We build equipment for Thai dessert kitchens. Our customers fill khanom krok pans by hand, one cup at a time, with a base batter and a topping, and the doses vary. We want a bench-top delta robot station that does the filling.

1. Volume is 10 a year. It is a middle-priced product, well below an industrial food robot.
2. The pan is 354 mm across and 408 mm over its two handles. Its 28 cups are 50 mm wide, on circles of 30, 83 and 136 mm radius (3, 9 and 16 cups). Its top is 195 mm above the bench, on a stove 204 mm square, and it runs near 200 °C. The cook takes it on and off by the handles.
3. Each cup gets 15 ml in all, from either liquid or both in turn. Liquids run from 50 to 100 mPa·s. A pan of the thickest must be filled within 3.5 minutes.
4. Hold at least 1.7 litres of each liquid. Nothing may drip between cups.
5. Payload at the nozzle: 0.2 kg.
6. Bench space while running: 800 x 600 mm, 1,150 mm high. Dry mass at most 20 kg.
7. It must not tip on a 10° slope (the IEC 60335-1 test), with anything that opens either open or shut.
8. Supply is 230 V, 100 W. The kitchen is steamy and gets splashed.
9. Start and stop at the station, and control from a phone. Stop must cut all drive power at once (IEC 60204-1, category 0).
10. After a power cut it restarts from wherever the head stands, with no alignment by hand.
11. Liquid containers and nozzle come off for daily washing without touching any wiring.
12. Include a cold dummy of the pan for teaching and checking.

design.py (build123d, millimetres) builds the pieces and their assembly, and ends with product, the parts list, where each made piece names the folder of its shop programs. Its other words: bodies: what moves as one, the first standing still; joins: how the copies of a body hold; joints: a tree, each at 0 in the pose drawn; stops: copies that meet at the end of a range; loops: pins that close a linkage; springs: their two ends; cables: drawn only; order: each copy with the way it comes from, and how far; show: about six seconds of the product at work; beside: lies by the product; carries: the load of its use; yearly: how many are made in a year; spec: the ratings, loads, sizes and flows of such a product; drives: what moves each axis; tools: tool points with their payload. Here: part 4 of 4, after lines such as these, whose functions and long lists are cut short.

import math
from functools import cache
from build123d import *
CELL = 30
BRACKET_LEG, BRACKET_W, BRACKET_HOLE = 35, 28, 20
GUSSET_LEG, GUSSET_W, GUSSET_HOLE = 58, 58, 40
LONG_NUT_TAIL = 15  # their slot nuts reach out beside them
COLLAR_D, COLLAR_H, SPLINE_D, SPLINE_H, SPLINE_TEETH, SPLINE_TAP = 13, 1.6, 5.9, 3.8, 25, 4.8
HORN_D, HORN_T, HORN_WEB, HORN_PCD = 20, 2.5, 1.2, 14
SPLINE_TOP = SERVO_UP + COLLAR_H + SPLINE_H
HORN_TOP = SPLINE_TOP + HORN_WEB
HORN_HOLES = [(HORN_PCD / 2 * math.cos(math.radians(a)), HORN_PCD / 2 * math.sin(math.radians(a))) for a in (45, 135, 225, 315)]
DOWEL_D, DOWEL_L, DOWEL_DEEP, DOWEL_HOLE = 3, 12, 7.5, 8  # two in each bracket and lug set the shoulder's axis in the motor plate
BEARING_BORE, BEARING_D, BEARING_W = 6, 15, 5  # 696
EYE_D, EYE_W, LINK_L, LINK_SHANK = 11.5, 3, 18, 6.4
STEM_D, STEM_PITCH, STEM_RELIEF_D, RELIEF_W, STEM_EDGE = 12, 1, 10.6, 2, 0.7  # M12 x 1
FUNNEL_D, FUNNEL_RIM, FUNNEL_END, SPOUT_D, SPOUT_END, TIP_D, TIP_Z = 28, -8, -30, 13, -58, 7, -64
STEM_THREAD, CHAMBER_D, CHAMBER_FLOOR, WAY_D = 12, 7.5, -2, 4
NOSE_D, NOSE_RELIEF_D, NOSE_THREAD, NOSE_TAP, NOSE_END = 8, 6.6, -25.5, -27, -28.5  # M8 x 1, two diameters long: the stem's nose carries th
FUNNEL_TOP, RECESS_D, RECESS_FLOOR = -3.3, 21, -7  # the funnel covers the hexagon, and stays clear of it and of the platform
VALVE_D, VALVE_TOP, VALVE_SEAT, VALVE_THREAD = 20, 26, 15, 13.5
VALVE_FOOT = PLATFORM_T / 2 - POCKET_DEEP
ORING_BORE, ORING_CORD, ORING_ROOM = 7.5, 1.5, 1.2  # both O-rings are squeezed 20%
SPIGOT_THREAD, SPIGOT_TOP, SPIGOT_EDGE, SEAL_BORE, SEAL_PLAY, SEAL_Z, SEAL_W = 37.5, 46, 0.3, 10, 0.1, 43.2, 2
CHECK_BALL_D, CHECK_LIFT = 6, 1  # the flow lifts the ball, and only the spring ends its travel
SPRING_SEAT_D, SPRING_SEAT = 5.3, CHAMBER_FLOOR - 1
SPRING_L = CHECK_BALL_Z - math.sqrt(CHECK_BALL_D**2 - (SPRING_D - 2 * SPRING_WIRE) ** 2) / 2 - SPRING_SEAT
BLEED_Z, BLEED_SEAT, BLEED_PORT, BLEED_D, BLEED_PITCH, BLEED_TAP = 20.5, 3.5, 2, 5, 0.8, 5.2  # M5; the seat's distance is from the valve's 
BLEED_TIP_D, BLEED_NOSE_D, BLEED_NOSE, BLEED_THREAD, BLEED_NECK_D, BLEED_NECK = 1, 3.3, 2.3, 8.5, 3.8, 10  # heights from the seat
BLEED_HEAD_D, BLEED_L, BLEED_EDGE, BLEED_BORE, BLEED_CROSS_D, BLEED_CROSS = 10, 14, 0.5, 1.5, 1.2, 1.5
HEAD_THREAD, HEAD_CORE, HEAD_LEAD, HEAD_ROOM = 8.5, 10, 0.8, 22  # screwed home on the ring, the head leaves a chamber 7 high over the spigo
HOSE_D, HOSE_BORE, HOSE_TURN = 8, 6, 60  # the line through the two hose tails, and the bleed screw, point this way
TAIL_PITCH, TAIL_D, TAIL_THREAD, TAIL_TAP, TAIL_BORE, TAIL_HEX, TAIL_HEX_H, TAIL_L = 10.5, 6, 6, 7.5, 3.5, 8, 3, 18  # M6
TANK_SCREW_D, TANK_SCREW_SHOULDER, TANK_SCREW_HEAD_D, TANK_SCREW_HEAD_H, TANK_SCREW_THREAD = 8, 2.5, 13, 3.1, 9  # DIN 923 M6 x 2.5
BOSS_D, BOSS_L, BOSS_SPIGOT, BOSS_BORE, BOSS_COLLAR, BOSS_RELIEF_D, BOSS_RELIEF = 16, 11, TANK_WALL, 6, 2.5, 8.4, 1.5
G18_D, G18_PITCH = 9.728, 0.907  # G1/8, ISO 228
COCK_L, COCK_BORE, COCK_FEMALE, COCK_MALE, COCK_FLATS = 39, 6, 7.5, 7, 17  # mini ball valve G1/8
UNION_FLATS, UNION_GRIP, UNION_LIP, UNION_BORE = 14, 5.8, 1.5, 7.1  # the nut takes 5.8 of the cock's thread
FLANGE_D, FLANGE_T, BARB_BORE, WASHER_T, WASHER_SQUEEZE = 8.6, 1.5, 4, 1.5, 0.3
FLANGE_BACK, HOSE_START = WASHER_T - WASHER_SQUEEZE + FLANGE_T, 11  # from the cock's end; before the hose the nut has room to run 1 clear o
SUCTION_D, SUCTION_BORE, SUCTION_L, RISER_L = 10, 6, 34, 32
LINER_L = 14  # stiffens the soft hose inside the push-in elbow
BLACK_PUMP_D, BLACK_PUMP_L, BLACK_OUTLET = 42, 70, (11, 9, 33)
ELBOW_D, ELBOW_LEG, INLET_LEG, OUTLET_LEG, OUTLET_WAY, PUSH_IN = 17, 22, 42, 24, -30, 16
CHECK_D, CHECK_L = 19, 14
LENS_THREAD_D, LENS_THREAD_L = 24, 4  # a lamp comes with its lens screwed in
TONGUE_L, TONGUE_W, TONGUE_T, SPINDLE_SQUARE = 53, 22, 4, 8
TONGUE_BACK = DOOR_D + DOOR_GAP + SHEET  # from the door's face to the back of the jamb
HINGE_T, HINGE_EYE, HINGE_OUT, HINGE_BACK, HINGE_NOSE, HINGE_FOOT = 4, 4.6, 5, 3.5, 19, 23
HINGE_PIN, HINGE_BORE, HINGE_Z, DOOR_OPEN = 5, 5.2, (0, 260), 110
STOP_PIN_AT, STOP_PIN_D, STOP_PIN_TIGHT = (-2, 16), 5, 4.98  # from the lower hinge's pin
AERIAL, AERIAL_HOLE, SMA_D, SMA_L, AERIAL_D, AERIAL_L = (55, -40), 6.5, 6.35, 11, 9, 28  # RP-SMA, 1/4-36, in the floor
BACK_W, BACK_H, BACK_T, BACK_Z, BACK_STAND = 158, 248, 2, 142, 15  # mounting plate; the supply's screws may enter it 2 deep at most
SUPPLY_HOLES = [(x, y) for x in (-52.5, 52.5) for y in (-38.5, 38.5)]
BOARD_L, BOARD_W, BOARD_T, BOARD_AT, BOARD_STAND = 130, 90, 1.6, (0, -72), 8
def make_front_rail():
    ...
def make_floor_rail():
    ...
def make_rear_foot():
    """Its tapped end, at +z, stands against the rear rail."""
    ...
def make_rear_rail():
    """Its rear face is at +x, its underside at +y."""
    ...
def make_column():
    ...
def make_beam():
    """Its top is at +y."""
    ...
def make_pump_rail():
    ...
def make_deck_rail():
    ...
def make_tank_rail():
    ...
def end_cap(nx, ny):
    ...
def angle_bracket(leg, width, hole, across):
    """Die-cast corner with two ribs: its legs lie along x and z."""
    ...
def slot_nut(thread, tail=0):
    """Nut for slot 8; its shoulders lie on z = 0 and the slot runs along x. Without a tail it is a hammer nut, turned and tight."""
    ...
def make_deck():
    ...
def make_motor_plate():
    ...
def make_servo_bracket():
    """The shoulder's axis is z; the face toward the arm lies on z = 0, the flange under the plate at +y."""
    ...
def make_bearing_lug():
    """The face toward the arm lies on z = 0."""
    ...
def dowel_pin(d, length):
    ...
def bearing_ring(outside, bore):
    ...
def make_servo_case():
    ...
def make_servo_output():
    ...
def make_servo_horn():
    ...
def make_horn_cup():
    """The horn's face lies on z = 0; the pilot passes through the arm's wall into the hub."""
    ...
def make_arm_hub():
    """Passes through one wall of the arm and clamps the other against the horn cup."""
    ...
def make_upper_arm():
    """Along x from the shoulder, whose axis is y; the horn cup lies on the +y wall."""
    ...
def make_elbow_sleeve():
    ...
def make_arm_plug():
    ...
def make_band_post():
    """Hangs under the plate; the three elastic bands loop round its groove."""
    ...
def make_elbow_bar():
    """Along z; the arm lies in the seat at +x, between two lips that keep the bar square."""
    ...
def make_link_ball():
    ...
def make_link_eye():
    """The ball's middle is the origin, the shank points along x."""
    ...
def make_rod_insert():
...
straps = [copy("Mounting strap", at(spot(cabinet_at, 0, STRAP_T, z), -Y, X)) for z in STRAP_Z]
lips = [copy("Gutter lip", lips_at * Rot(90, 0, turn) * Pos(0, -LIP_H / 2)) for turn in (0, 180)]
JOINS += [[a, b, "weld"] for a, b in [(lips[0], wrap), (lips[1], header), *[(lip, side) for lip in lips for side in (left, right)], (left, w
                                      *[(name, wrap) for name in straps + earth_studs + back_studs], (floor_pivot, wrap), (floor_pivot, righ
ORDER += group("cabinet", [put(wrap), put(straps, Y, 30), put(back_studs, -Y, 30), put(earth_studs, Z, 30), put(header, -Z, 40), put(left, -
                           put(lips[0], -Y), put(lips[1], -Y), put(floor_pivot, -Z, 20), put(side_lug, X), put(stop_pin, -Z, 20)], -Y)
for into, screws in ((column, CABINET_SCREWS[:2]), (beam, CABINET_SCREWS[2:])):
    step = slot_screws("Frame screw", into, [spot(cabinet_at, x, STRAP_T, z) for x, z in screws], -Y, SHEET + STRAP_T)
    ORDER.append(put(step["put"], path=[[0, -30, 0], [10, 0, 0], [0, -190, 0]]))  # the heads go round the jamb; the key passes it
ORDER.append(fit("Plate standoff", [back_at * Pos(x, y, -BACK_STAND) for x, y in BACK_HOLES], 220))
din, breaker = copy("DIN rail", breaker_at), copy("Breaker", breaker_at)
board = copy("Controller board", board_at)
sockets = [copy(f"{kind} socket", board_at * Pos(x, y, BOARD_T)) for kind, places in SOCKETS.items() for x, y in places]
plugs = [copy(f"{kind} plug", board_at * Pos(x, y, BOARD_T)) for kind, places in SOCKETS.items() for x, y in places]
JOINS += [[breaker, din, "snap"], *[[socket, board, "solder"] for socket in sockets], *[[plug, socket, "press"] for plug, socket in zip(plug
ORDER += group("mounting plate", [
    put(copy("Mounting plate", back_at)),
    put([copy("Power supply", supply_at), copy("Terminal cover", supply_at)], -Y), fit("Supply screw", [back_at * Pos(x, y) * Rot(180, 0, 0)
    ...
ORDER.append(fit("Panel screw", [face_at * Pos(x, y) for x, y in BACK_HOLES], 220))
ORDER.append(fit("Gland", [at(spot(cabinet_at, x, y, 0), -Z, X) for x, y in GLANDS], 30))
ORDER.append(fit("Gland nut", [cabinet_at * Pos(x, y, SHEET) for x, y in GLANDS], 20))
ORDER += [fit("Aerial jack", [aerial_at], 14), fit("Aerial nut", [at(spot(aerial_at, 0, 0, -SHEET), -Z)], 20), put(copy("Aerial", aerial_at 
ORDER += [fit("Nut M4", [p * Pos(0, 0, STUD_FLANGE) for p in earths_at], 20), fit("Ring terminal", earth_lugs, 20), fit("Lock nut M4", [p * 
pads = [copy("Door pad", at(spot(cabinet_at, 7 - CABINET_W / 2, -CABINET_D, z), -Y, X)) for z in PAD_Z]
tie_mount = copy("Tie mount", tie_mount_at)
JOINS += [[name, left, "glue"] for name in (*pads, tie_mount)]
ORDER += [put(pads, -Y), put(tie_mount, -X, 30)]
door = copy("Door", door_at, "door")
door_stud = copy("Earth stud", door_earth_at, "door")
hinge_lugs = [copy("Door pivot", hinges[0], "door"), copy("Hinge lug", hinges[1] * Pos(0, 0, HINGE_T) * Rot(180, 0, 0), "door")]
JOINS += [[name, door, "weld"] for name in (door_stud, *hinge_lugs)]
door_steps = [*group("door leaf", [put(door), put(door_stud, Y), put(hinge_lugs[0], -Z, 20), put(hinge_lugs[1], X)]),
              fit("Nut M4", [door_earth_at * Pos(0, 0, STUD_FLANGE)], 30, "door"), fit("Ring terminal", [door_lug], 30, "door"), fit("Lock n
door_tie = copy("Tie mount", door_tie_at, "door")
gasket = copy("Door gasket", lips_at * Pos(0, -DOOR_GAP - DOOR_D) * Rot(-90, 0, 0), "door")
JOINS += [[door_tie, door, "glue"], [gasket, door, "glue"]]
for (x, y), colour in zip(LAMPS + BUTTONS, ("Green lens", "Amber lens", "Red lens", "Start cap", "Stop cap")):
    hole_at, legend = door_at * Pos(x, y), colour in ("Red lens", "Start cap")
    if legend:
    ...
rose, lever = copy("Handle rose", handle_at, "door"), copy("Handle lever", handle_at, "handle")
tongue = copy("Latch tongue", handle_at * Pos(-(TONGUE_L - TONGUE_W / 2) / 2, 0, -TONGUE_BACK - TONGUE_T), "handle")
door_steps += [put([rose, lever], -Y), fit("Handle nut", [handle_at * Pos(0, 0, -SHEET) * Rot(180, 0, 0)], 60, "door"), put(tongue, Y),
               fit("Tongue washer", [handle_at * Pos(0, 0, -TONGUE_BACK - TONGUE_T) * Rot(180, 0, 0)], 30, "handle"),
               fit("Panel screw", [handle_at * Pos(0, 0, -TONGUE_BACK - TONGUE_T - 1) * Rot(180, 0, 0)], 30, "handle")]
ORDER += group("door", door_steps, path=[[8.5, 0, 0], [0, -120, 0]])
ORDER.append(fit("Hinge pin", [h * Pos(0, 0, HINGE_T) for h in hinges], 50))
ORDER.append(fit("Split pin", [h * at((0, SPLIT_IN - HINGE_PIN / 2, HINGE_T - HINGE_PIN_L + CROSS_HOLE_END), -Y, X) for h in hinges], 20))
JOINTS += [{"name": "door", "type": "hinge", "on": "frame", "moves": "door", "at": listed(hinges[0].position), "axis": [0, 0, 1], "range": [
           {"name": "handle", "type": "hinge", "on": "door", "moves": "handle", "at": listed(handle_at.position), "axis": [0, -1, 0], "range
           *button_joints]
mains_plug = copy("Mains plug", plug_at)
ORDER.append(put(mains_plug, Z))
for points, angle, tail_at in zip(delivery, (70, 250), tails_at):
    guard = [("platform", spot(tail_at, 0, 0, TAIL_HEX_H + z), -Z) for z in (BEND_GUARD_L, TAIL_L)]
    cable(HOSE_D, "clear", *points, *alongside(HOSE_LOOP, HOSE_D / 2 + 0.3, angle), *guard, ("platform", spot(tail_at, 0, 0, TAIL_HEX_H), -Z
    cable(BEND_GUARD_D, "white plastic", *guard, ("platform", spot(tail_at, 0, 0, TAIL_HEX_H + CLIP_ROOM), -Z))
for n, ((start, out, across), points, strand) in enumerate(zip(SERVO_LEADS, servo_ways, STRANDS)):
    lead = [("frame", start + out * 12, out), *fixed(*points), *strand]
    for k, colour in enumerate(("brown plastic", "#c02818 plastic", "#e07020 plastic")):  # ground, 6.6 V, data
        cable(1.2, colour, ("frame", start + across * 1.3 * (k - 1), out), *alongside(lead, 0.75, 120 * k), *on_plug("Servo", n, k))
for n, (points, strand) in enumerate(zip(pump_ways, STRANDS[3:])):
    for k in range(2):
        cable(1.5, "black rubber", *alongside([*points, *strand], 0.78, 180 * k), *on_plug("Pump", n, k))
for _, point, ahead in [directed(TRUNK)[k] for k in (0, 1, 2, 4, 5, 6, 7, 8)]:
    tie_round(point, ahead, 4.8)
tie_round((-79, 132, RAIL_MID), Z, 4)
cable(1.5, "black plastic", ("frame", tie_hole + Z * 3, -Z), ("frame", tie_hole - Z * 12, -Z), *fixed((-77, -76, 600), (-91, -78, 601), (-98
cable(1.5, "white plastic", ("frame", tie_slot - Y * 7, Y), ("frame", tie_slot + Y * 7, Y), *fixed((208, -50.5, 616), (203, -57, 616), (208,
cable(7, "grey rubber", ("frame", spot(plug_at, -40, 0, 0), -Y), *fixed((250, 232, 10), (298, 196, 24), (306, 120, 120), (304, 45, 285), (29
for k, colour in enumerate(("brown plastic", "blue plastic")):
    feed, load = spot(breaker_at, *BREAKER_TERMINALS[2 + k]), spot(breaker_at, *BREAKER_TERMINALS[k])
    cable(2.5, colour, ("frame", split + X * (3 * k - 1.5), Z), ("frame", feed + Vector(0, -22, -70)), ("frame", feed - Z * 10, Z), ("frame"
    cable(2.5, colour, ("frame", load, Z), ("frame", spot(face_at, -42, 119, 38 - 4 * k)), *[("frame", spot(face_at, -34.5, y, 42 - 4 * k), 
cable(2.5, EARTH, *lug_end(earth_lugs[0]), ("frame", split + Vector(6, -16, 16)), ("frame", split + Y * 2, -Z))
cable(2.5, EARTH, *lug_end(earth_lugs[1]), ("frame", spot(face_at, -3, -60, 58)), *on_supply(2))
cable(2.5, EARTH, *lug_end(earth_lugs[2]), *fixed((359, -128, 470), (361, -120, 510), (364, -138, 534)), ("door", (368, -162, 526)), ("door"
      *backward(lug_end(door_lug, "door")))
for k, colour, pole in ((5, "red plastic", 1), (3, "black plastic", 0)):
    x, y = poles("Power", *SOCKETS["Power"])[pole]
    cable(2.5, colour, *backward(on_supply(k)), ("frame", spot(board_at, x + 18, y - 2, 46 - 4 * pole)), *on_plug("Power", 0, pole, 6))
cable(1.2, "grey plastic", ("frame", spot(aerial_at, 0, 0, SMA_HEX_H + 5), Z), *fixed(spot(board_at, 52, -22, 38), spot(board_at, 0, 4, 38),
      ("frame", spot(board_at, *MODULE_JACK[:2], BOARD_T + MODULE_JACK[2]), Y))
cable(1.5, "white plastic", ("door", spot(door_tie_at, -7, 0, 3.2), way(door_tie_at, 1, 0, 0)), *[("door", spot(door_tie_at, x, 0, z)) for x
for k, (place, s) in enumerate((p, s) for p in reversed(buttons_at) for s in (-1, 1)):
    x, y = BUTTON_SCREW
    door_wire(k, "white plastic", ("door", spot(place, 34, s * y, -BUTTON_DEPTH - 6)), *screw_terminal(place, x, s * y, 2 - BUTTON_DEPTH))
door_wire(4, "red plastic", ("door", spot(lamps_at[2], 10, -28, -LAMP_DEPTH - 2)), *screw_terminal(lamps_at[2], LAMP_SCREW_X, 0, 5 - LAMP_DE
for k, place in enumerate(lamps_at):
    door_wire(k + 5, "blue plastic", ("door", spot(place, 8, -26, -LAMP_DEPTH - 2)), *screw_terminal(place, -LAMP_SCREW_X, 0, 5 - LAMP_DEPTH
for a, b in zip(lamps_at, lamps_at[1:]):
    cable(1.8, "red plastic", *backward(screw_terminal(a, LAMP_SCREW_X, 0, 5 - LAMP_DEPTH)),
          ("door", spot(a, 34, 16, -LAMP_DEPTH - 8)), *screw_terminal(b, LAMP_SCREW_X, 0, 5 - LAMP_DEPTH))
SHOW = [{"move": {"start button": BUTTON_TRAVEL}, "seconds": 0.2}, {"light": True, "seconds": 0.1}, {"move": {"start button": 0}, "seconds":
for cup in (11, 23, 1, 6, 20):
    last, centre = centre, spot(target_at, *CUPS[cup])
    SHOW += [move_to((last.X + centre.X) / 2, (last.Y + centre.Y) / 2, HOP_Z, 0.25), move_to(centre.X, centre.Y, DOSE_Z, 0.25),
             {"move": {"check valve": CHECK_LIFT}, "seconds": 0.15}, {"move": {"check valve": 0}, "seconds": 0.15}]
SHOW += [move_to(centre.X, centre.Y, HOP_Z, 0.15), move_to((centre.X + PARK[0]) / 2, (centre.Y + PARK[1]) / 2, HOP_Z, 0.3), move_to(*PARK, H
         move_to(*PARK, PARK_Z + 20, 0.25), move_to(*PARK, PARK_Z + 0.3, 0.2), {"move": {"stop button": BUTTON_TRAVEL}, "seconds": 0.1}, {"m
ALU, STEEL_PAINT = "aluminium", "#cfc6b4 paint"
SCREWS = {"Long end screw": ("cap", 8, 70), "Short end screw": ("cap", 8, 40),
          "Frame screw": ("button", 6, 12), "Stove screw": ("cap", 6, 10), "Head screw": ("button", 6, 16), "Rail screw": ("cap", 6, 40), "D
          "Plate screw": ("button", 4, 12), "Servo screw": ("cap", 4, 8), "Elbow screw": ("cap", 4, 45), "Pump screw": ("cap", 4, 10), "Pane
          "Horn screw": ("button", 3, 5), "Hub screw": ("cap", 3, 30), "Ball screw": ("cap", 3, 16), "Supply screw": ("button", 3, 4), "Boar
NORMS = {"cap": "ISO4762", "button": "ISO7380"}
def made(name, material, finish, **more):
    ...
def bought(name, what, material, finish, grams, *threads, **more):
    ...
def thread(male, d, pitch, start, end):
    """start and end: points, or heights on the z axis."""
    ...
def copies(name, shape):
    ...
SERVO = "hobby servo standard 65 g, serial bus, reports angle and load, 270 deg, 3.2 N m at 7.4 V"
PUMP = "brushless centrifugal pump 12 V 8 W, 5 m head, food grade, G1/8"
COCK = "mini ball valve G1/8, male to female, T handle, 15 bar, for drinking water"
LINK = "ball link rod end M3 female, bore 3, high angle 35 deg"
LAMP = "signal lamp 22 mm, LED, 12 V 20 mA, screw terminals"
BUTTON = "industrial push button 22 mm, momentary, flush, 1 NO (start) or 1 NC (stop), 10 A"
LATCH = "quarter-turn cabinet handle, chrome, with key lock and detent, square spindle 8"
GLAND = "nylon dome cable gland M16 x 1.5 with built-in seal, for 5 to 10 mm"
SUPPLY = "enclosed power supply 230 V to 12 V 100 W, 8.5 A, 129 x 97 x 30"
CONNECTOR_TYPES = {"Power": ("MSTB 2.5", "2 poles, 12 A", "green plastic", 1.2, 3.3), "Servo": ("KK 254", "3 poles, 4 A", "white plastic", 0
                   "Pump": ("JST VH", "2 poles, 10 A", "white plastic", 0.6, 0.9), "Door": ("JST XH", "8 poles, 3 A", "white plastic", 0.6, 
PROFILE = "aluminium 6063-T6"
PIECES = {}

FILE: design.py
for entry in [
    *[made(name, PROFILE, ALU) for name in ("Floor rail", "Front rail", "Rear rail", "Rear foot", "Column", "Beam", "Pump rail", "Tank rail", "Deck rail", "Upper arm")],
    made("Deck", "aluminium 5052-H32", ALU),
    made("Motor plate", "acrylic", "clear"),
    *[made(name, "aluminium 6061-T6", ALU) for name in ("Servo bracket", "Bearing lug", "Arm hub", "Band post", "Elbow bar", "Elbow sleeve", "Platform", "Horn cup")],
    made("Rod insert", "alloy steel 42CrMo4", "zinc steel"),
    made("Forearm rod", "aluminium 7075-T6", "black paint"),
    made("Nozzle", "PTFE", "white plastic", threads=[thread(False, NOSE_D, STEM_PITCH, RECESS_FLOOR, NOSE_TAP)]),
    made("Nozzle stem", "stainless steel 304", "stainless steel", threads=[thread(True, STEM_D, STEM_PITCH, VALVE_FOOT, STEM_THREAD), thread(True, NOSE_D, STEM_PITCH, STEM_HEX_END - RELIEF_W, NOSE_THREAD)]),
    made("Valve body", "acetal (POM)", "white plastic", threads=[thread(False, STEM_D, STEM_PITCH, VALVE_FOOT, VALVE_THREAD), thread(True, STEM_D, STEM_PITCH, VALVE_TOP + RELIEF_W, SPIGOT_THREAD),
                                                                 thread(False, BLEED_D, BLEED_PITCH, (VALVE_D / 2, 0, BLEED_Z), (VALVE_D / 2 - BLEED_TAP, 0, BLEED_Z))]),
    made("Bleed screw", "stainless steel 304", "stainless steel", threads=[thread(True, BLEED_D, BLEED_PITCH, BLEED_NOSE, BLEED_THREAD)]),
    made("Lock ring", "acetal (POM)", "#f0408c plastic"),
    made("Hose head", "acetal (POM)", "white plastic", threads=[thread(False, STEM_D, STEM_PITCH, 0, HEAD_THREAD)]),
    made("Valve spring", "stainless steel 304", "stainless steel"),
    made("Tank tube", "stainless steel 304", "chrome"),
    *[made(name, "stainless steel 304", "stainless steel") for name in ("Tank base", "Tank floor", "Nozzle rest")],
    made("Tank boss", "stainless steel 304", "stainless steel", threads=[thread(True, G18_D, G18_PITCH, BOSS_COLLAR + BOSS_RELIEF, BOSS_L)]),
    made("Lid", "acetal (POM)", "#f07a28 plastic"),
    *[made(name, "silicone", "#f0f0ea plastic", tube=SUCTION_D) for name in ("Suction hose", "Riser hose")],
    *[made(name, "steel DC01", STEEL_PAINT) for name in ("Cabinet wrap", "Cabinet header", "Left side", "Right side", "Gutter lip", "Door")],
    *[made(name, "mild steel S235", STEEL_PAINT) for name in ("Hinge lug", "Floor pivot", "Door pivot", "Mounting strap")],
    made("Latch tongue", "mild steel S235", "zinc steel"),
    made("Legend plate", "acrylic", "black plastic"),
    made("Mounting plate", "aluminium 5052-H32", ALU),  # light, like the cabinet's sheet, as both hang behind the rear rail: without the rear feet the robot would tip at 10.7 degrees with the door open
    made("Controller board", "FR4", "green plastic"),
    *[made(name, "acrylic", "#0a9648 plastic") for name in ("Stand wall", "Target board")],
    made("Target face", "acrylic", "#f6ece0 plastic"),
    *[{name: {"bought": f"{NORMS[kind]} M{d}x{length}", "finish": "brass" if name in ("Stove screw", "Pump screw") else "zinc steel"}} for name, (kind, d, length) in SCREWS.items()],
    *[{name: {"bought": what}} for name, what in (("Nut M3", "ISO4032 M3"), ("Nut M4", "ISO4032 M4"), ("Nut M6", "ISO4032 M6"), ("Lock nut M4", "ISO10511 M4"), ("Washer M6", "ISO7089 M6"),
                                                 ("Dowel", f"ISO2338 {DOWEL_D}x{DOWEL_L}"), ("Stop pin", f"ISO2338 {STOP_PIN_D}x{2 * HINGE_T}"),
                                                 ("Bearing inner ring", "BEARING 696"), ("Bearing outer ring", "BEARING 696"))],
    {"Deck stud": {"bought": "ROD M6x30", "finish": "brass"}},
    {"O-ring": {"bought": f"ORING {ORING_BORE}x{ORING_CORD}", "material": "silicone", "finish": "red rubber"}},
    bought("Check ball", "ball 6 mm, stainless steel 316", "stainless steel 316", "stainless steel", 0.9),
    *[bought(f"Slot nut M{d}", f"hammer nut for profile 30, slot 8, M{d}, steel", "mild steel", "zinc steel", 3.2, thread(False, d, PITCH[d], 1.6, -4.2)) for d in (4, 6)],
    bought("Long slot nut", "sliding nut for profile 30, slot 8, M6 at one end, 23 long, steel", "mild steel", "zinc steel", 12, thread(False, 6, PITCH[6], 1.6, -4.2)),
    bought("Corner bracket", "corner bracket 35 x 35 x 28 for profile 30, die-cast", "aluminium", ALU, 24),
    bought("Gusset", "corner bracket 58 x 58 x 58 for profile 60, die-cast", "aluminium", "#9a9c9c paint", 85),
    bought("Floor rail cap", "end cap for profile 30 x 30", "pa6", "black plastic", 3),
    bought("Pump rail cap", "end cap for profile 30 x 60", "pa6", "black plastic", 6),
    bought("Beam cap", "end cap for profile 60 x 60", "pa6", "#383a3a plastic", 13),
    bought("Arm plug", "tube end plug for tube 25 x 25 x 1.5", "polyethylene", "black plastic", 3.7),
    bought("Servo case", SERVO, "pa6, glass-filled", "black plastic", 63.8),
    bought("Servo output", SERVO, "brass", "brass", 1.2, thread(False, 3, 0.5, SPLINE_TOP, SPLINE_TOP - SPLINE_TAP)),
    bought("Servo horn", "round servo horn 25 teeth, 20 mm, aluminium", "aluminium", ALU, 2, *[thread(False, 3, 0.5, (x, y, HORN_TOP), (x, y, HORN_TOP - HORN_T)) for x, y in HORN_HOLES]),
    bought("Link eye", LINK, "steel", "blackened steel", 3.5, thread(False, 3, 0.5, (LINK_L, 0, 0), (LINK_L - 8, 0, 0))),
    bought("Link ball", LINK, "bearing steel", "chrome", 1.8),
    bought("Tank screw", "slotted shoulder screw DIN 923 M6 x 2.5, stainless", "stainless steel 304", "stainless steel", 5.8, thread(True, 6, 1, 0, -TANK_SCREW_THREAD)),
    bought("Plate stud", "weld stud M4 x 8, ISO 13918 PT, steel 4.8, copper plated", "mild steel S235", "copper plated steel", 0.8, thread(True, 4, 0.7, 1, 8)),
    bought("Earth stud", "weld stud M4 x 12, ISO 13918 PT, steel 4.8, copper plated", "mild steel S235", "copper plated steel", 1.2, thread(True, 4, 0.7, 1, 12)),
    bought("Plate standoff", "brass spacer bolt M4, 15 long, tapped through", "brass", "brass", 4, thread(False, 4, 0.7, 0, BACK_STAND)),
    bought("Board standoff", "brass spacer bolt M3, 8 long, tapped through", "brass", "brass", 1.3, thread(False, 3, 0.5, 0, BOARD_STAND)),
    bought("Hose eye", "screw eye M3 x 8, eye 10, stainless", "stainless steel 304", "stainless steel", 1.9, thread(True, 3, 0.5, 0, -HOSE_EYE_THREAD)),
    bought("Cock body", COCK, "brass", "nickel", 45, thread(True, G18_D, G18_PITCH, (-COCK_L / 2, 0, 0), (COCK_MALE - COCK_L / 2, 0, 0)),
           thread(False, G18_D, G18_PITCH, (COCK_L / 2, 0, 0), (COCK_L / 2 - COCK_FEMALE, 0, 0))),
    bought("Cock handle", COCK, "aluminium", ALU, 6),
    bought("Sealing washer", "flat washer for a G1/8 union, 6 x 8.6 x 1.5, EPDM, food grade", "rubber EPDM", "black rubber", 0.05),
    bought("Hose barb", "flanged hose tail for a G1/8 union nut, flat-sealing, hose 6 mm, lead-free brass", "brass", "brass", 3.7),
    bought("Union nut", "union nut G1/8, 14 across flats, brass", "brass", "brass", 8.5, thread(False, G18_D, G18_PITCH, -UNION_GRIP, FLANGE_BACK - FLANGE_T)),
    bought("Strainer", "strainer basket for a 4 inch tube, 100 mesh, stainless", "stainless steel 304", "stainless steel", 30),
    bought("Drip cup", "beaker 50 x 100, 180 ml, stainless", "stainless steel 304", "stainless steel", 68),
    bought("Hose tail", "hose barb fitting M6, hose 6 mm, straight, stainless", "stainless steel 304", "stainless steel", 4.6, thread(True, TAIL_D, 1, 0, -TAIL_THREAD)),
    bought("Tail clip", "spring band hose clip 8 mm, stainless", "stainless steel 304", "stainless steel", 0.8, flexible=True),
    bought("Hose liner", "tube support insert for 6 mm bore, stainless", "stainless steel 304", "stainless steel", 0.8),
    bought("Hose clip", "spring band hose clip 10 mm, stainless", "stainless steel 304", "stainless steel", 0.9, flexible=True),
    bought("Black pump", PUMP, "PPS", "black plastic", 149,
           thread(True, G18_D, G18_PITCH, (0, -3, 0), (0, -10, 0)), thread(True, G18_D, G18_PITCH, BLACK_OUTLET, (*BLACK_OUTLET[:2], BLACK_OUTLET[2] + 6))),
    bought("Volute screw", PUMP, "stainless steel 304", "stainless steel", 0.25),
    bought("Cream pump", "brushless centrifugal pump 12 V 6 W, 4 m head, food grade, hose 6", "PPS", "#f0e0c8 plastic", 120),
    bought("Inlet elbow", "push-in elbow G1/8 female, 10 mm tube, food grade", "acetal", "white plastic", 12, thread(False, G18_D, G18_PITCH, 3 - ELBOW_LEG, 11 - ELBOW_LEG)),
    bought("Outlet elbow", "push-in elbow G1/8 female, 8 mm tube, food grade", "acetal", "white plastic", 9, thread(False, G18_D, G18_PITCH, 3 - ELBOW_LEG, 11 - ELBOW_LEG)),
    bought("Black check valve", "duckbill check valve G1/8, female to male, opens at 0.5 kPa", "PP", "black plastic", 4, thread(False, G18_D, G18_PITCH, 0, 7), thread(True, G18_D, G18_PITCH, CHECK_L, CHECK_L + 7)),
    bought("Brass check valve", "duckbill check valve, hose tail 6 to push-in 8, opens at 0.5 kPa, lead-free brass", "brass", "brass", 15),
    bought("Hinge pin", "clevis pin ISO 2341 B 5 x 12, 1.2 mm cross hole, zinc-plated", "steel", "zinc steel", 2.4),
    bought("Split pin", "opened split pin ISO 1234 1.2 x 8, in 5 mm pin, zinc-plated steel", "mild steel", "zinc steel", 0.07, flexible=True),
    bought("Handle rose", LATCH, "zinc", "chrome", 60, thread(True, 19, 1, 0, -14)),
    bought("Handle lever", LATCH, "zinc", "chrome", 75, thread(False, 4, 0.7, -TONGUE_BACK - TONGUE_T + 0.1, 10 - TONGUE_BACK - TONGUE_T)),
    bought("Handle nut", "panel nut M19 x 1", "steel", "zinc steel", 5, thread(False, 19, 1, 0, 4)),
    bought("Tongue washer", "large washer ISO 7093 M4", "steel", "zinc steel", 0.8),
    bought("Lamp body", LAMP, "pa6", "black plastic", 14, thread(True, 22, 1.5, 0, -27), thread(False, LENS_THREAD_D, 1, 5, 5 - LENS_THREAD_L)),
    *[bought(name, LAMP, "pc", colour, 3.6, thread(True, LENS_THREAD_D, 1, 5, 5 - LENS_THREAD_L)) for name, colour in (("Green lens", "#30f0a0 plastic"), ("Amber lens", "#e08810 plastic"), ("Red lens", "#b01810 plastic"))],
    bought("Bezel nut", "ring nut M22 x 1.5 for panel devices", "pa6", "black plastic", 2, thread(False, 22, 1.5, 0, 5)),
    bought("Button barrel", BUTTON, "pa66", "black plastic", 12, thread(True, 22, 1.5, 0, -14)),
    bought("Contact block", BUTTON, "pa66", "grey plastic", 19),
    bought("Start cap", BUTTON, "pc", "#148038 plastic", 2.5),
    bought("Stop cap", BUTTON, "pc", "#e03018 plastic", 2.5),
    bought("Gland", GLAND, "pa6", "light grey plastic", 6.4, thread(True, 16, 1.5, 0, -8)),
    bought("Gland nut", "locknut M16 x 1.5, nylon", "pa6", "light grey plastic", 1.3, thread(False, 16, 1.5, 0, 5)),
    bought("Power supply", SUPPLY, "aluminium", ALU, 340, *[thread(False, 3, 0.5, (x, y, 0), (x, y, 3)) for x, y in SUPPLY_HOLES]),
    bought("Terminal cover", SUPPLY, "pc", "clear", 2),
    bought("DIN rail", "top-hat rail EN 60715 35 x 7.5", "steel", "zinc steel", 15),
    bought("Breaker", "circuit breaker and mains switch with earth-leakage trip, 2 poles, C6, 30 mA, 230 V", "pa66", "white plastic", 210),
    bought("Ring terminal", "crimp ring terminal M4, 0.5-1.5 mm2", "copper, tinned", "tin", 0.6),
    bought("Tie mount", "self-adhesive cable tie mount 28 x 28", "ABS", "white plastic", 2),
    bought("Door pad", "self-adhesive rubber pad 8 x 8 x 2.5", "rubber", "black rubber", 0.2),
    bought("Door gasket", "self-adhesive EPDM sponge strip 10 x 8, soft, closed cells, 0.85 m", "foam", "dark grey rubber", 9),
    bought("Aerial jack", "RP-SMA bulkhead jack 1/4-36, sealed, with 200 mm of coaxial lead to U.FL", "brass", "brass", 4, thread(True, SMA_D, 25.4 / 36, 0, -SMA_L)),
    bought("Aerial nut", "panel nut 1/4-36 for SMA", "brass", "brass", 0.4, thread(False, SMA_D, 25.4 / 36, 0, SMA_NUT_H)),
    bought("Aerial", "stub antenna 2.4 GHz, 28 mm, RP-SMA", "TPU", "black plastic", 3, thread(False, SMA_D, 25.4 / 36, SMA_COUPLING, 0)),
    *[bought(f"{kind} {half}", f"{family} {half}, keyed, {rating}", "pa66", colour, grams) for kind, (family, rating, colour, *masses) in CONNECTOR_TYPES.items() for half, grams in zip(("socket", "plug"), masses)],
    bought("Mains plug", "mains plug TIS 166, three pins, 230 V", "PVC", "grey plastic", 35),
]:
    PIECES.update(entry)

if __name__ == "__main__":
    assembly = Compound(children=[
        *copies("Rear rail", make_rear_rail()),  # Rear rail
        *copies("Floor rail", make_floor_rail()),  # Floor rail
        *copies("Front rail", make_front_rail()),  # Front rail
        *copies("Rear foot", make_rear_foot()),  # Rear foot
        *copies("Long end screw", screw(*SCREWS["Long end screw"])),  # Long end screw
        *copies("Short end screw", screw(*SCREWS["Short end screw"])),  # Short end screw
        *copies("Corner bracket", angle_bracket(BRACKET_LEG, BRACKET_W, BRACKET_HOLE, [0])),  # Corner bracket
        *copies("Slot nut M6", slot_nut(6)),  # Slot nut M6
        *copies("Frame screw", screw(*SCREWS["Frame screw"])),  # Frame screw
        *copies("Floor rail cap", end_cap(1, 1)),  # Floor rail cap
        *copies("Washer M6", tube(12, 6.4, 1.6)),  # Washer M6
        *copies("Stove screw", screw(*SCREWS["Stove screw"])),  # Stove screw
        *copies("Long slot nut", slot_nut(6, LONG_NUT_TAIL)),  # Long slot nut
        *copies("Nozzle rest", make_nozzle_rest()),  # Nozzle rest
        *copies("Drip cup", make_drip_cup()),  # Drip cup
        *copies("Column", make_column()),  # Column
        *copies("Gusset", angle_bracket(GUSSET_LEG, GUSSET_W, GUSSET_HOLE, [-CELL / 2, CELL / 2])),  # Gusset
        *copies("Beam", make_beam()),  # Beam
        *copies("Beam cap", end_cap(2, 2)),  # Beam cap
        *copies("Motor plate", make_motor_plate()),  # Motor plate
        *copies("Band post", make_band_post()),  # Band post
        *copies("Plate screw", screw(*SCREWS["Plate screw"])),  # Plate screw
        *copies("Platform", make_platform()),  # Platform
        *copies("Servo case", make_servo_case()),  # Servo case
        *copies("Servo output", make_servo_output()),  # Servo output
        *copies("Upper arm", make_upper_arm()),  # Upper arm
        *copies("Arm plug", make_arm_plug()),  # Arm plug
        *copies("Arm hub", make_arm_hub()),  # Arm hub
        *copies("Bearing lug", make_bearing_lug()),  # Bearing lug
        *copies("Bearing inner ring", bearing_ring(8.9, BEARING_BORE)),  # Bearing inner ring
        *copies("Bearing outer ring", bearing_ring(BEARING_D, 9)),  # Bearing outer ring
        *copies("Servo bracket", make_servo_bracket()),  # Servo bracket
        *copies("Servo screw", screw(*SCREWS["Servo screw"])),  # Servo screw
        *copies("Servo horn", make_servo_horn()),  # Servo horn
        *copies("Horn screw", screw(*SCREWS["Horn screw"])),  # Horn screw
        *copies("Elbow bar", make_elbow_bar()),  # Elbow bar
        *copies("Elbow sleeve", make_elbow_sleeve()),  # Elbow sleeve
        *copies("Elbow screw", screw(*SCREWS["Elbow screw"])),  # Elbow screw
        *copies("Lock nut M4", hexagon(7, 4, 3.2, 1.8)),  # Lock nut M4
        *copies("Hub screw", screw(*SCREWS["Hub screw"])),  # Hub screw
        *copies("Horn cup", make_horn_cup()),  # Horn cup
        *copies("Dowel", dowel_pin(DOWEL_D, DOWEL_L)),  # Dowel
        *copies("Forearm rod", make_forearm_rod()),  # Forearm rod
        *copies("Rod insert", make_rod_insert()),  # Rod insert
        *copies("Nut M3", hexagon(5.5, 3, 2.4)),  # Nut M3
        *copies("Link eye", make_link_eye()),  # Link eye
        *copies("Link ball", make_link_ball()),  # Link ball
        *copies("Ball screw", screw(*SCREWS["Ball screw"])),  # Ball screw
        *copies("Head screw", screw(*SCREWS["Head screw"])),  # Head screw
        *copies("Nozzle", make_nozzle()),  # Nozzle
        *copies("Nozzle stem", make_nozzle_stem()),  # Nozzle stem
        *copies("Valve body", make_valve_body()),  # Valve body
        *copies("Valve spring", make_valve_spring()),  # Valve spring
        *copies("Check ball", steel_ball(CHECK_BALL_D)),  # Check ball
        *copies("O-ring", make_o_ring()),  # O-ring
        *copies("Lock ring", make_lock_ring()),  # Lock ring
        *copies("Hose head", make_hose_head()),  # Hose head
        *copies("Bleed screw", make_bleed_screw()),  # Bleed screw
        *copies("Hose tail", make_hose_tail()),  # Hose tail
        *copies("Tail clip", hose_clip(HOSE_D)),  # Tail clip
        *copies("Tank rail", make_tank_rail()),  # Tank rail
        *copies("Deck rail", make_deck_rail()),  # Deck rail
        *copies("Pump rail", make_pump_rail()),  # Pump rail
        *copies("Pump rail cap", end_cap(2, 1)),  # Pump rail cap
        *copies("Deck", make_deck()),  # Deck
        *copies("Rail screw", screw(*SCREWS["Rail screw"])),  # Rail screw
        *copies("Deck screw", screw(*SCREWS["Deck screw"])),  # Deck screw
        *copies("Deck stud", threaded_rod(6, 30)),  # Deck stud
        *copies("Nut M6", hexagon(10, 6, 5.2)),  # Nut M6
        *copies("Tank base", make_tank_base()),  # Tank base
        *copies("Tank tube", make_tank_tube()),  # Tank tube
        *copies("Tank boss", make_tank_boss()),  # Tank boss
        *copies("Tank floor", make_tank_floor()),  # Tank floor
        *copies("Tank screw", make_tank_screw()),  # Tank screw
        *copies("Cock body", make_cock_body()),  # Cock body
        *copies("Cock handle", make_cock_handle()),  # Cock handle
        *copies("Union nut", make_union_nut()),  # Union nut
        *copies("Strainer", make_strainer()),  # Strainer
        *copies("Sealing washer", tube(FLANGE_D, COCK_BORE, WASHER_T)),  # Sealing washer
        *copies("Hose barb", make_hose_barb()),  # Hose barb
        *copies("Suction hose", make_suction_hose()),  # Suction hose
        *copies("Hose liner", tube(SUCTION_BORE + 0.2, SUCTION_BORE - 0.6, LINER_L)),  # Hose liner
        *copies("Hose clip", hose_clip(SUCTION_D)),  # Hose clip
        *copies("Lid", make_lid()),  # Lid
        *copies("Hose eye", make_hose_eye()),  # Hose eye
        *copies("Inlet elbow", push_in_elbow(INLET_LEG, SUCTION_D)),  # Inlet elbow
        *copies("Black pump", make_black_pump()),  # Black pump
        *copies("Volute screw", make_volute_screw()),  # Volute screw
        *copies("Black check valve", make_black_check_valve()),  # Black check valve
        *copies("Outlet elbow", push_in_elbow(OUTLET_LEG, HOSE_D)),  # Outlet elbow
        *copies("Slot nut M4", slot_nut(4)),  # Slot nut M4
        *copies("Pump screw", screw(*SCREWS["Pump screw"])),  # Pump screw
        *copies("Cream pump", make_cream_pump()),  # Cream pump
        *copies("Riser hose", make_riser_hose()),  # Riser hose
        *copies("Brass check valve", make_brass_check_valve()),  # Brass check valve
        *copies("Cabinet wrap", make_cabinet_wrap()),  # Cabinet wrap
        *copies("Cabinet header", make_cabinet_header()),  # Cabinet header
        *copies("Mounting strap", make_mounting_strap()),  # Mounting strap
        *copies("Left side", make_left_side()),  # Left side
        *copies("Right side", make_right_side()),  # Right side
        *copies("Gutter lip", make_gutter_lip()),  # Gutter lip
        *copies("Plate stud", weld_stud(4, 8)),  # Plate stud
        *copies("Earth stud", weld_stud(4, 12)),  # Earth stud
        *copies("Hinge lug", make_hinge_lug()),  # Hinge lug

        *copies("Floor pivot", make_floor_pivot()),  # Floor pivot
        *copies("Stop pin", dowel_pin(STOP_PIN_D, 2 * HINGE_T)),  # Stop pin
        *copies("Door pivot", make_door_pivot()),  # Door pivot
        *copies("Plate standoff", hexagon(7, 4, BACK_STAND)),  # Plate standoff
        *copies("DIN rail", make_din_rail()),  # DIN rail
        *copies("Breaker", make_breaker()),  # Breaker
        *copies("Mounting plate", make_mounting_plate()),  # Mounting plate
        *copies("Power supply", make_power_supply()),  # Power supply
        *copies("Terminal cover", make_terminal_cover()),  # Terminal cover
        *copies("Supply screw", screw(*SCREWS["Supply screw"])),  # Supply screw
        *copies("Board standoff", hexagon(5.5, 3, BOARD_STAND)),  # Board standoff
        *copies("Board screw", screw(*SCREWS["Board screw"])),  # Board screw
        *copies("Controller board", make_controller_board()),  # Controller board
        *copies("Power socket", board_socket("Power")),  # Power socket
        *copies("Power plug", lead_plug("Power")),  # Power plug
        *copies("Servo socket", board_socket("Servo")),  # Servo socket
        *copies("Servo plug", lead_plug("Servo")),  # Servo plug
        *copies("Pump socket", board_socket("Pump")),  # Pump socket
        *copies("Pump plug", lead_plug("Pump")),  # Pump plug
        *copies("Door socket", board_socket("Door")),  # Door socket
        *copies("Door plug", lead_plug("Door")),  # Door plug
        *copies("Aerial jack", make_aerial_jack()),  # Aerial jack
        *copies("Aerial nut", hexagon(SMA_HEX, SMA_D, SMA_NUT_H)),  # Aerial nut
        *copies("Aerial", make_aerial()),  # Aerial
        *copies("Panel screw", screw(*SCREWS["Panel screw"])),  # Panel screw
        *copies("Nut M4", hexagon(7, 4, NUT_M4_H)),  # Nut M4
        *copies("Gland", make_gland()),  # Gland
        *copies("Gland nut", hexagon(22, 16, 5)),  # Gland nut
        *copies("Ring terminal", make_ring_terminal()),  # Ring terminal
        *copies("Door pad", make_door_pad()),  # Door pad
        *copies("Tie mount", make_tie_mount()),  # Tie mount
        *copies("Door", make_door()),  # Door
        *copies("Door gasket", make_door_gasket()),  # Door gasket
        *copies("Lamp body", make_lamp_body()),  # Lamp body
        *copies("Green lens", make_lamp_lens()),  # Green lens
        *copies("Bezel nut", ring_nut(29, 22, 5, 12)),  # Bezel nut
        *copies("Amber lens", make_lamp_lens()),  # Amber lens
        *copies("Legend plate", make_legend_plate()),  # Legend plate
        *copies("Red lens", make_lamp_lens()),  # Red lens
        *copies("Button barrel", make_button_barrel()),  # Button barrel
        *copies("Contact block", make_contact_block()),  # Contact block
        *copies("Start cap", make_button_cap()),  # Start cap
        *copies("Stop cap", make_button_cap()),  # Stop cap
        *copies("Handle rose", make_handle_rose()),  # Handle rose
        *copies("Handle lever", make_handle_lever()),  # Handle lever
        *copies("Latch tongue", make_latch_tongue()),  # Latch tongue
        *copies("Handle nut", hexagon(22, 19, 4)),  # Handle nut
        *copies("Tongue washer", tube(12, 4.3, 1)),  # Tongue washer
        *copies("Hinge pin", make_hinge_pin()),  # Hinge pin
        *copies("Split pin", make_split_pin()),  # Split pin
        *copies("Stand wall", make_stand_wall()),  # Stand wall
        *copies("Target board", make_target_board()),  # Target board
        *copies("Target face", make_target_face()),  # Target face
        *copies("Mains plug", make_mains_plug()),  # Mains plug
    ])

product = {
    "name": "Delta robot batter dispenser",
    "yearly": 10,
    "pieces": PIECES,
    "bodies": BODIES,
    "joins": JOINS,
    "joints": JOINTS,
    "loops": LOOPS,
    "stops": [{"joint": "check valve", "at": 0, "between": [check_ball, valve]},
              {"joint": "bleed screw", "at": 0, "between": [bleed, valve]},
              {"joint": "door", "at": 0, "between": [door, pads[0]]},
              {"joint": "door", "at": DOOR_OPEN, "between": [hinge_lugs[0], stop_pin]},
              *[{"joint": "handle", "at": end, "between": [lever, rose]} for end in (0, 90)]],
    "springs": [{"copy": spring, "from": ["platform", listed(spot(platform_at, 0, 0, SPRING_SEAT))], "to": ["check ball", listed(spot(platform_at, 0, 0, SPRING_SEAT + SPRING_L))]}],
    "drives": DRIVES,
    "tools": [{"on": nozzle, "at": listed(spot(platform_at, 0, 0, TIP_Z)), "payload_kg": 0.2}],
    "cables": CABLES,
    "order": ORDER,
    "show": SHOW,
    "beside": [*walls, target, target_face],
    "carries": [{"on": ["Tank floor-1", "Tank floor-2"], "newtons": 45}],
    "spec": {"grams": 18200, "volts": 230, "watts": 100,
             "flows": [*[{"of": "batter", "bar": 0.5, "in": listed(spot(tail_at, 0, 0, TAIL_HEX_H + TAIL_L - 2)), "out": listed(spot(platform_at, 0, 0, TIP_Z + 2)),
                          "open": {"check valve": CHECK_LIFT}, "shut": {"check valve": 0}} for tail_at in tails_at],
                       {"of": "air", "bar": 0.03, "in": listed(spot(tails_at[0], 0, 0, TAIL_HEX_H + TAIL_L - 2)), "out": listed(spot(bleed_at, 0, 0, BLEED_L - 2)),
                        "open": {"bleed screw": 360}, "shut": {"bleed screw": 0}}, *cocks]},
}
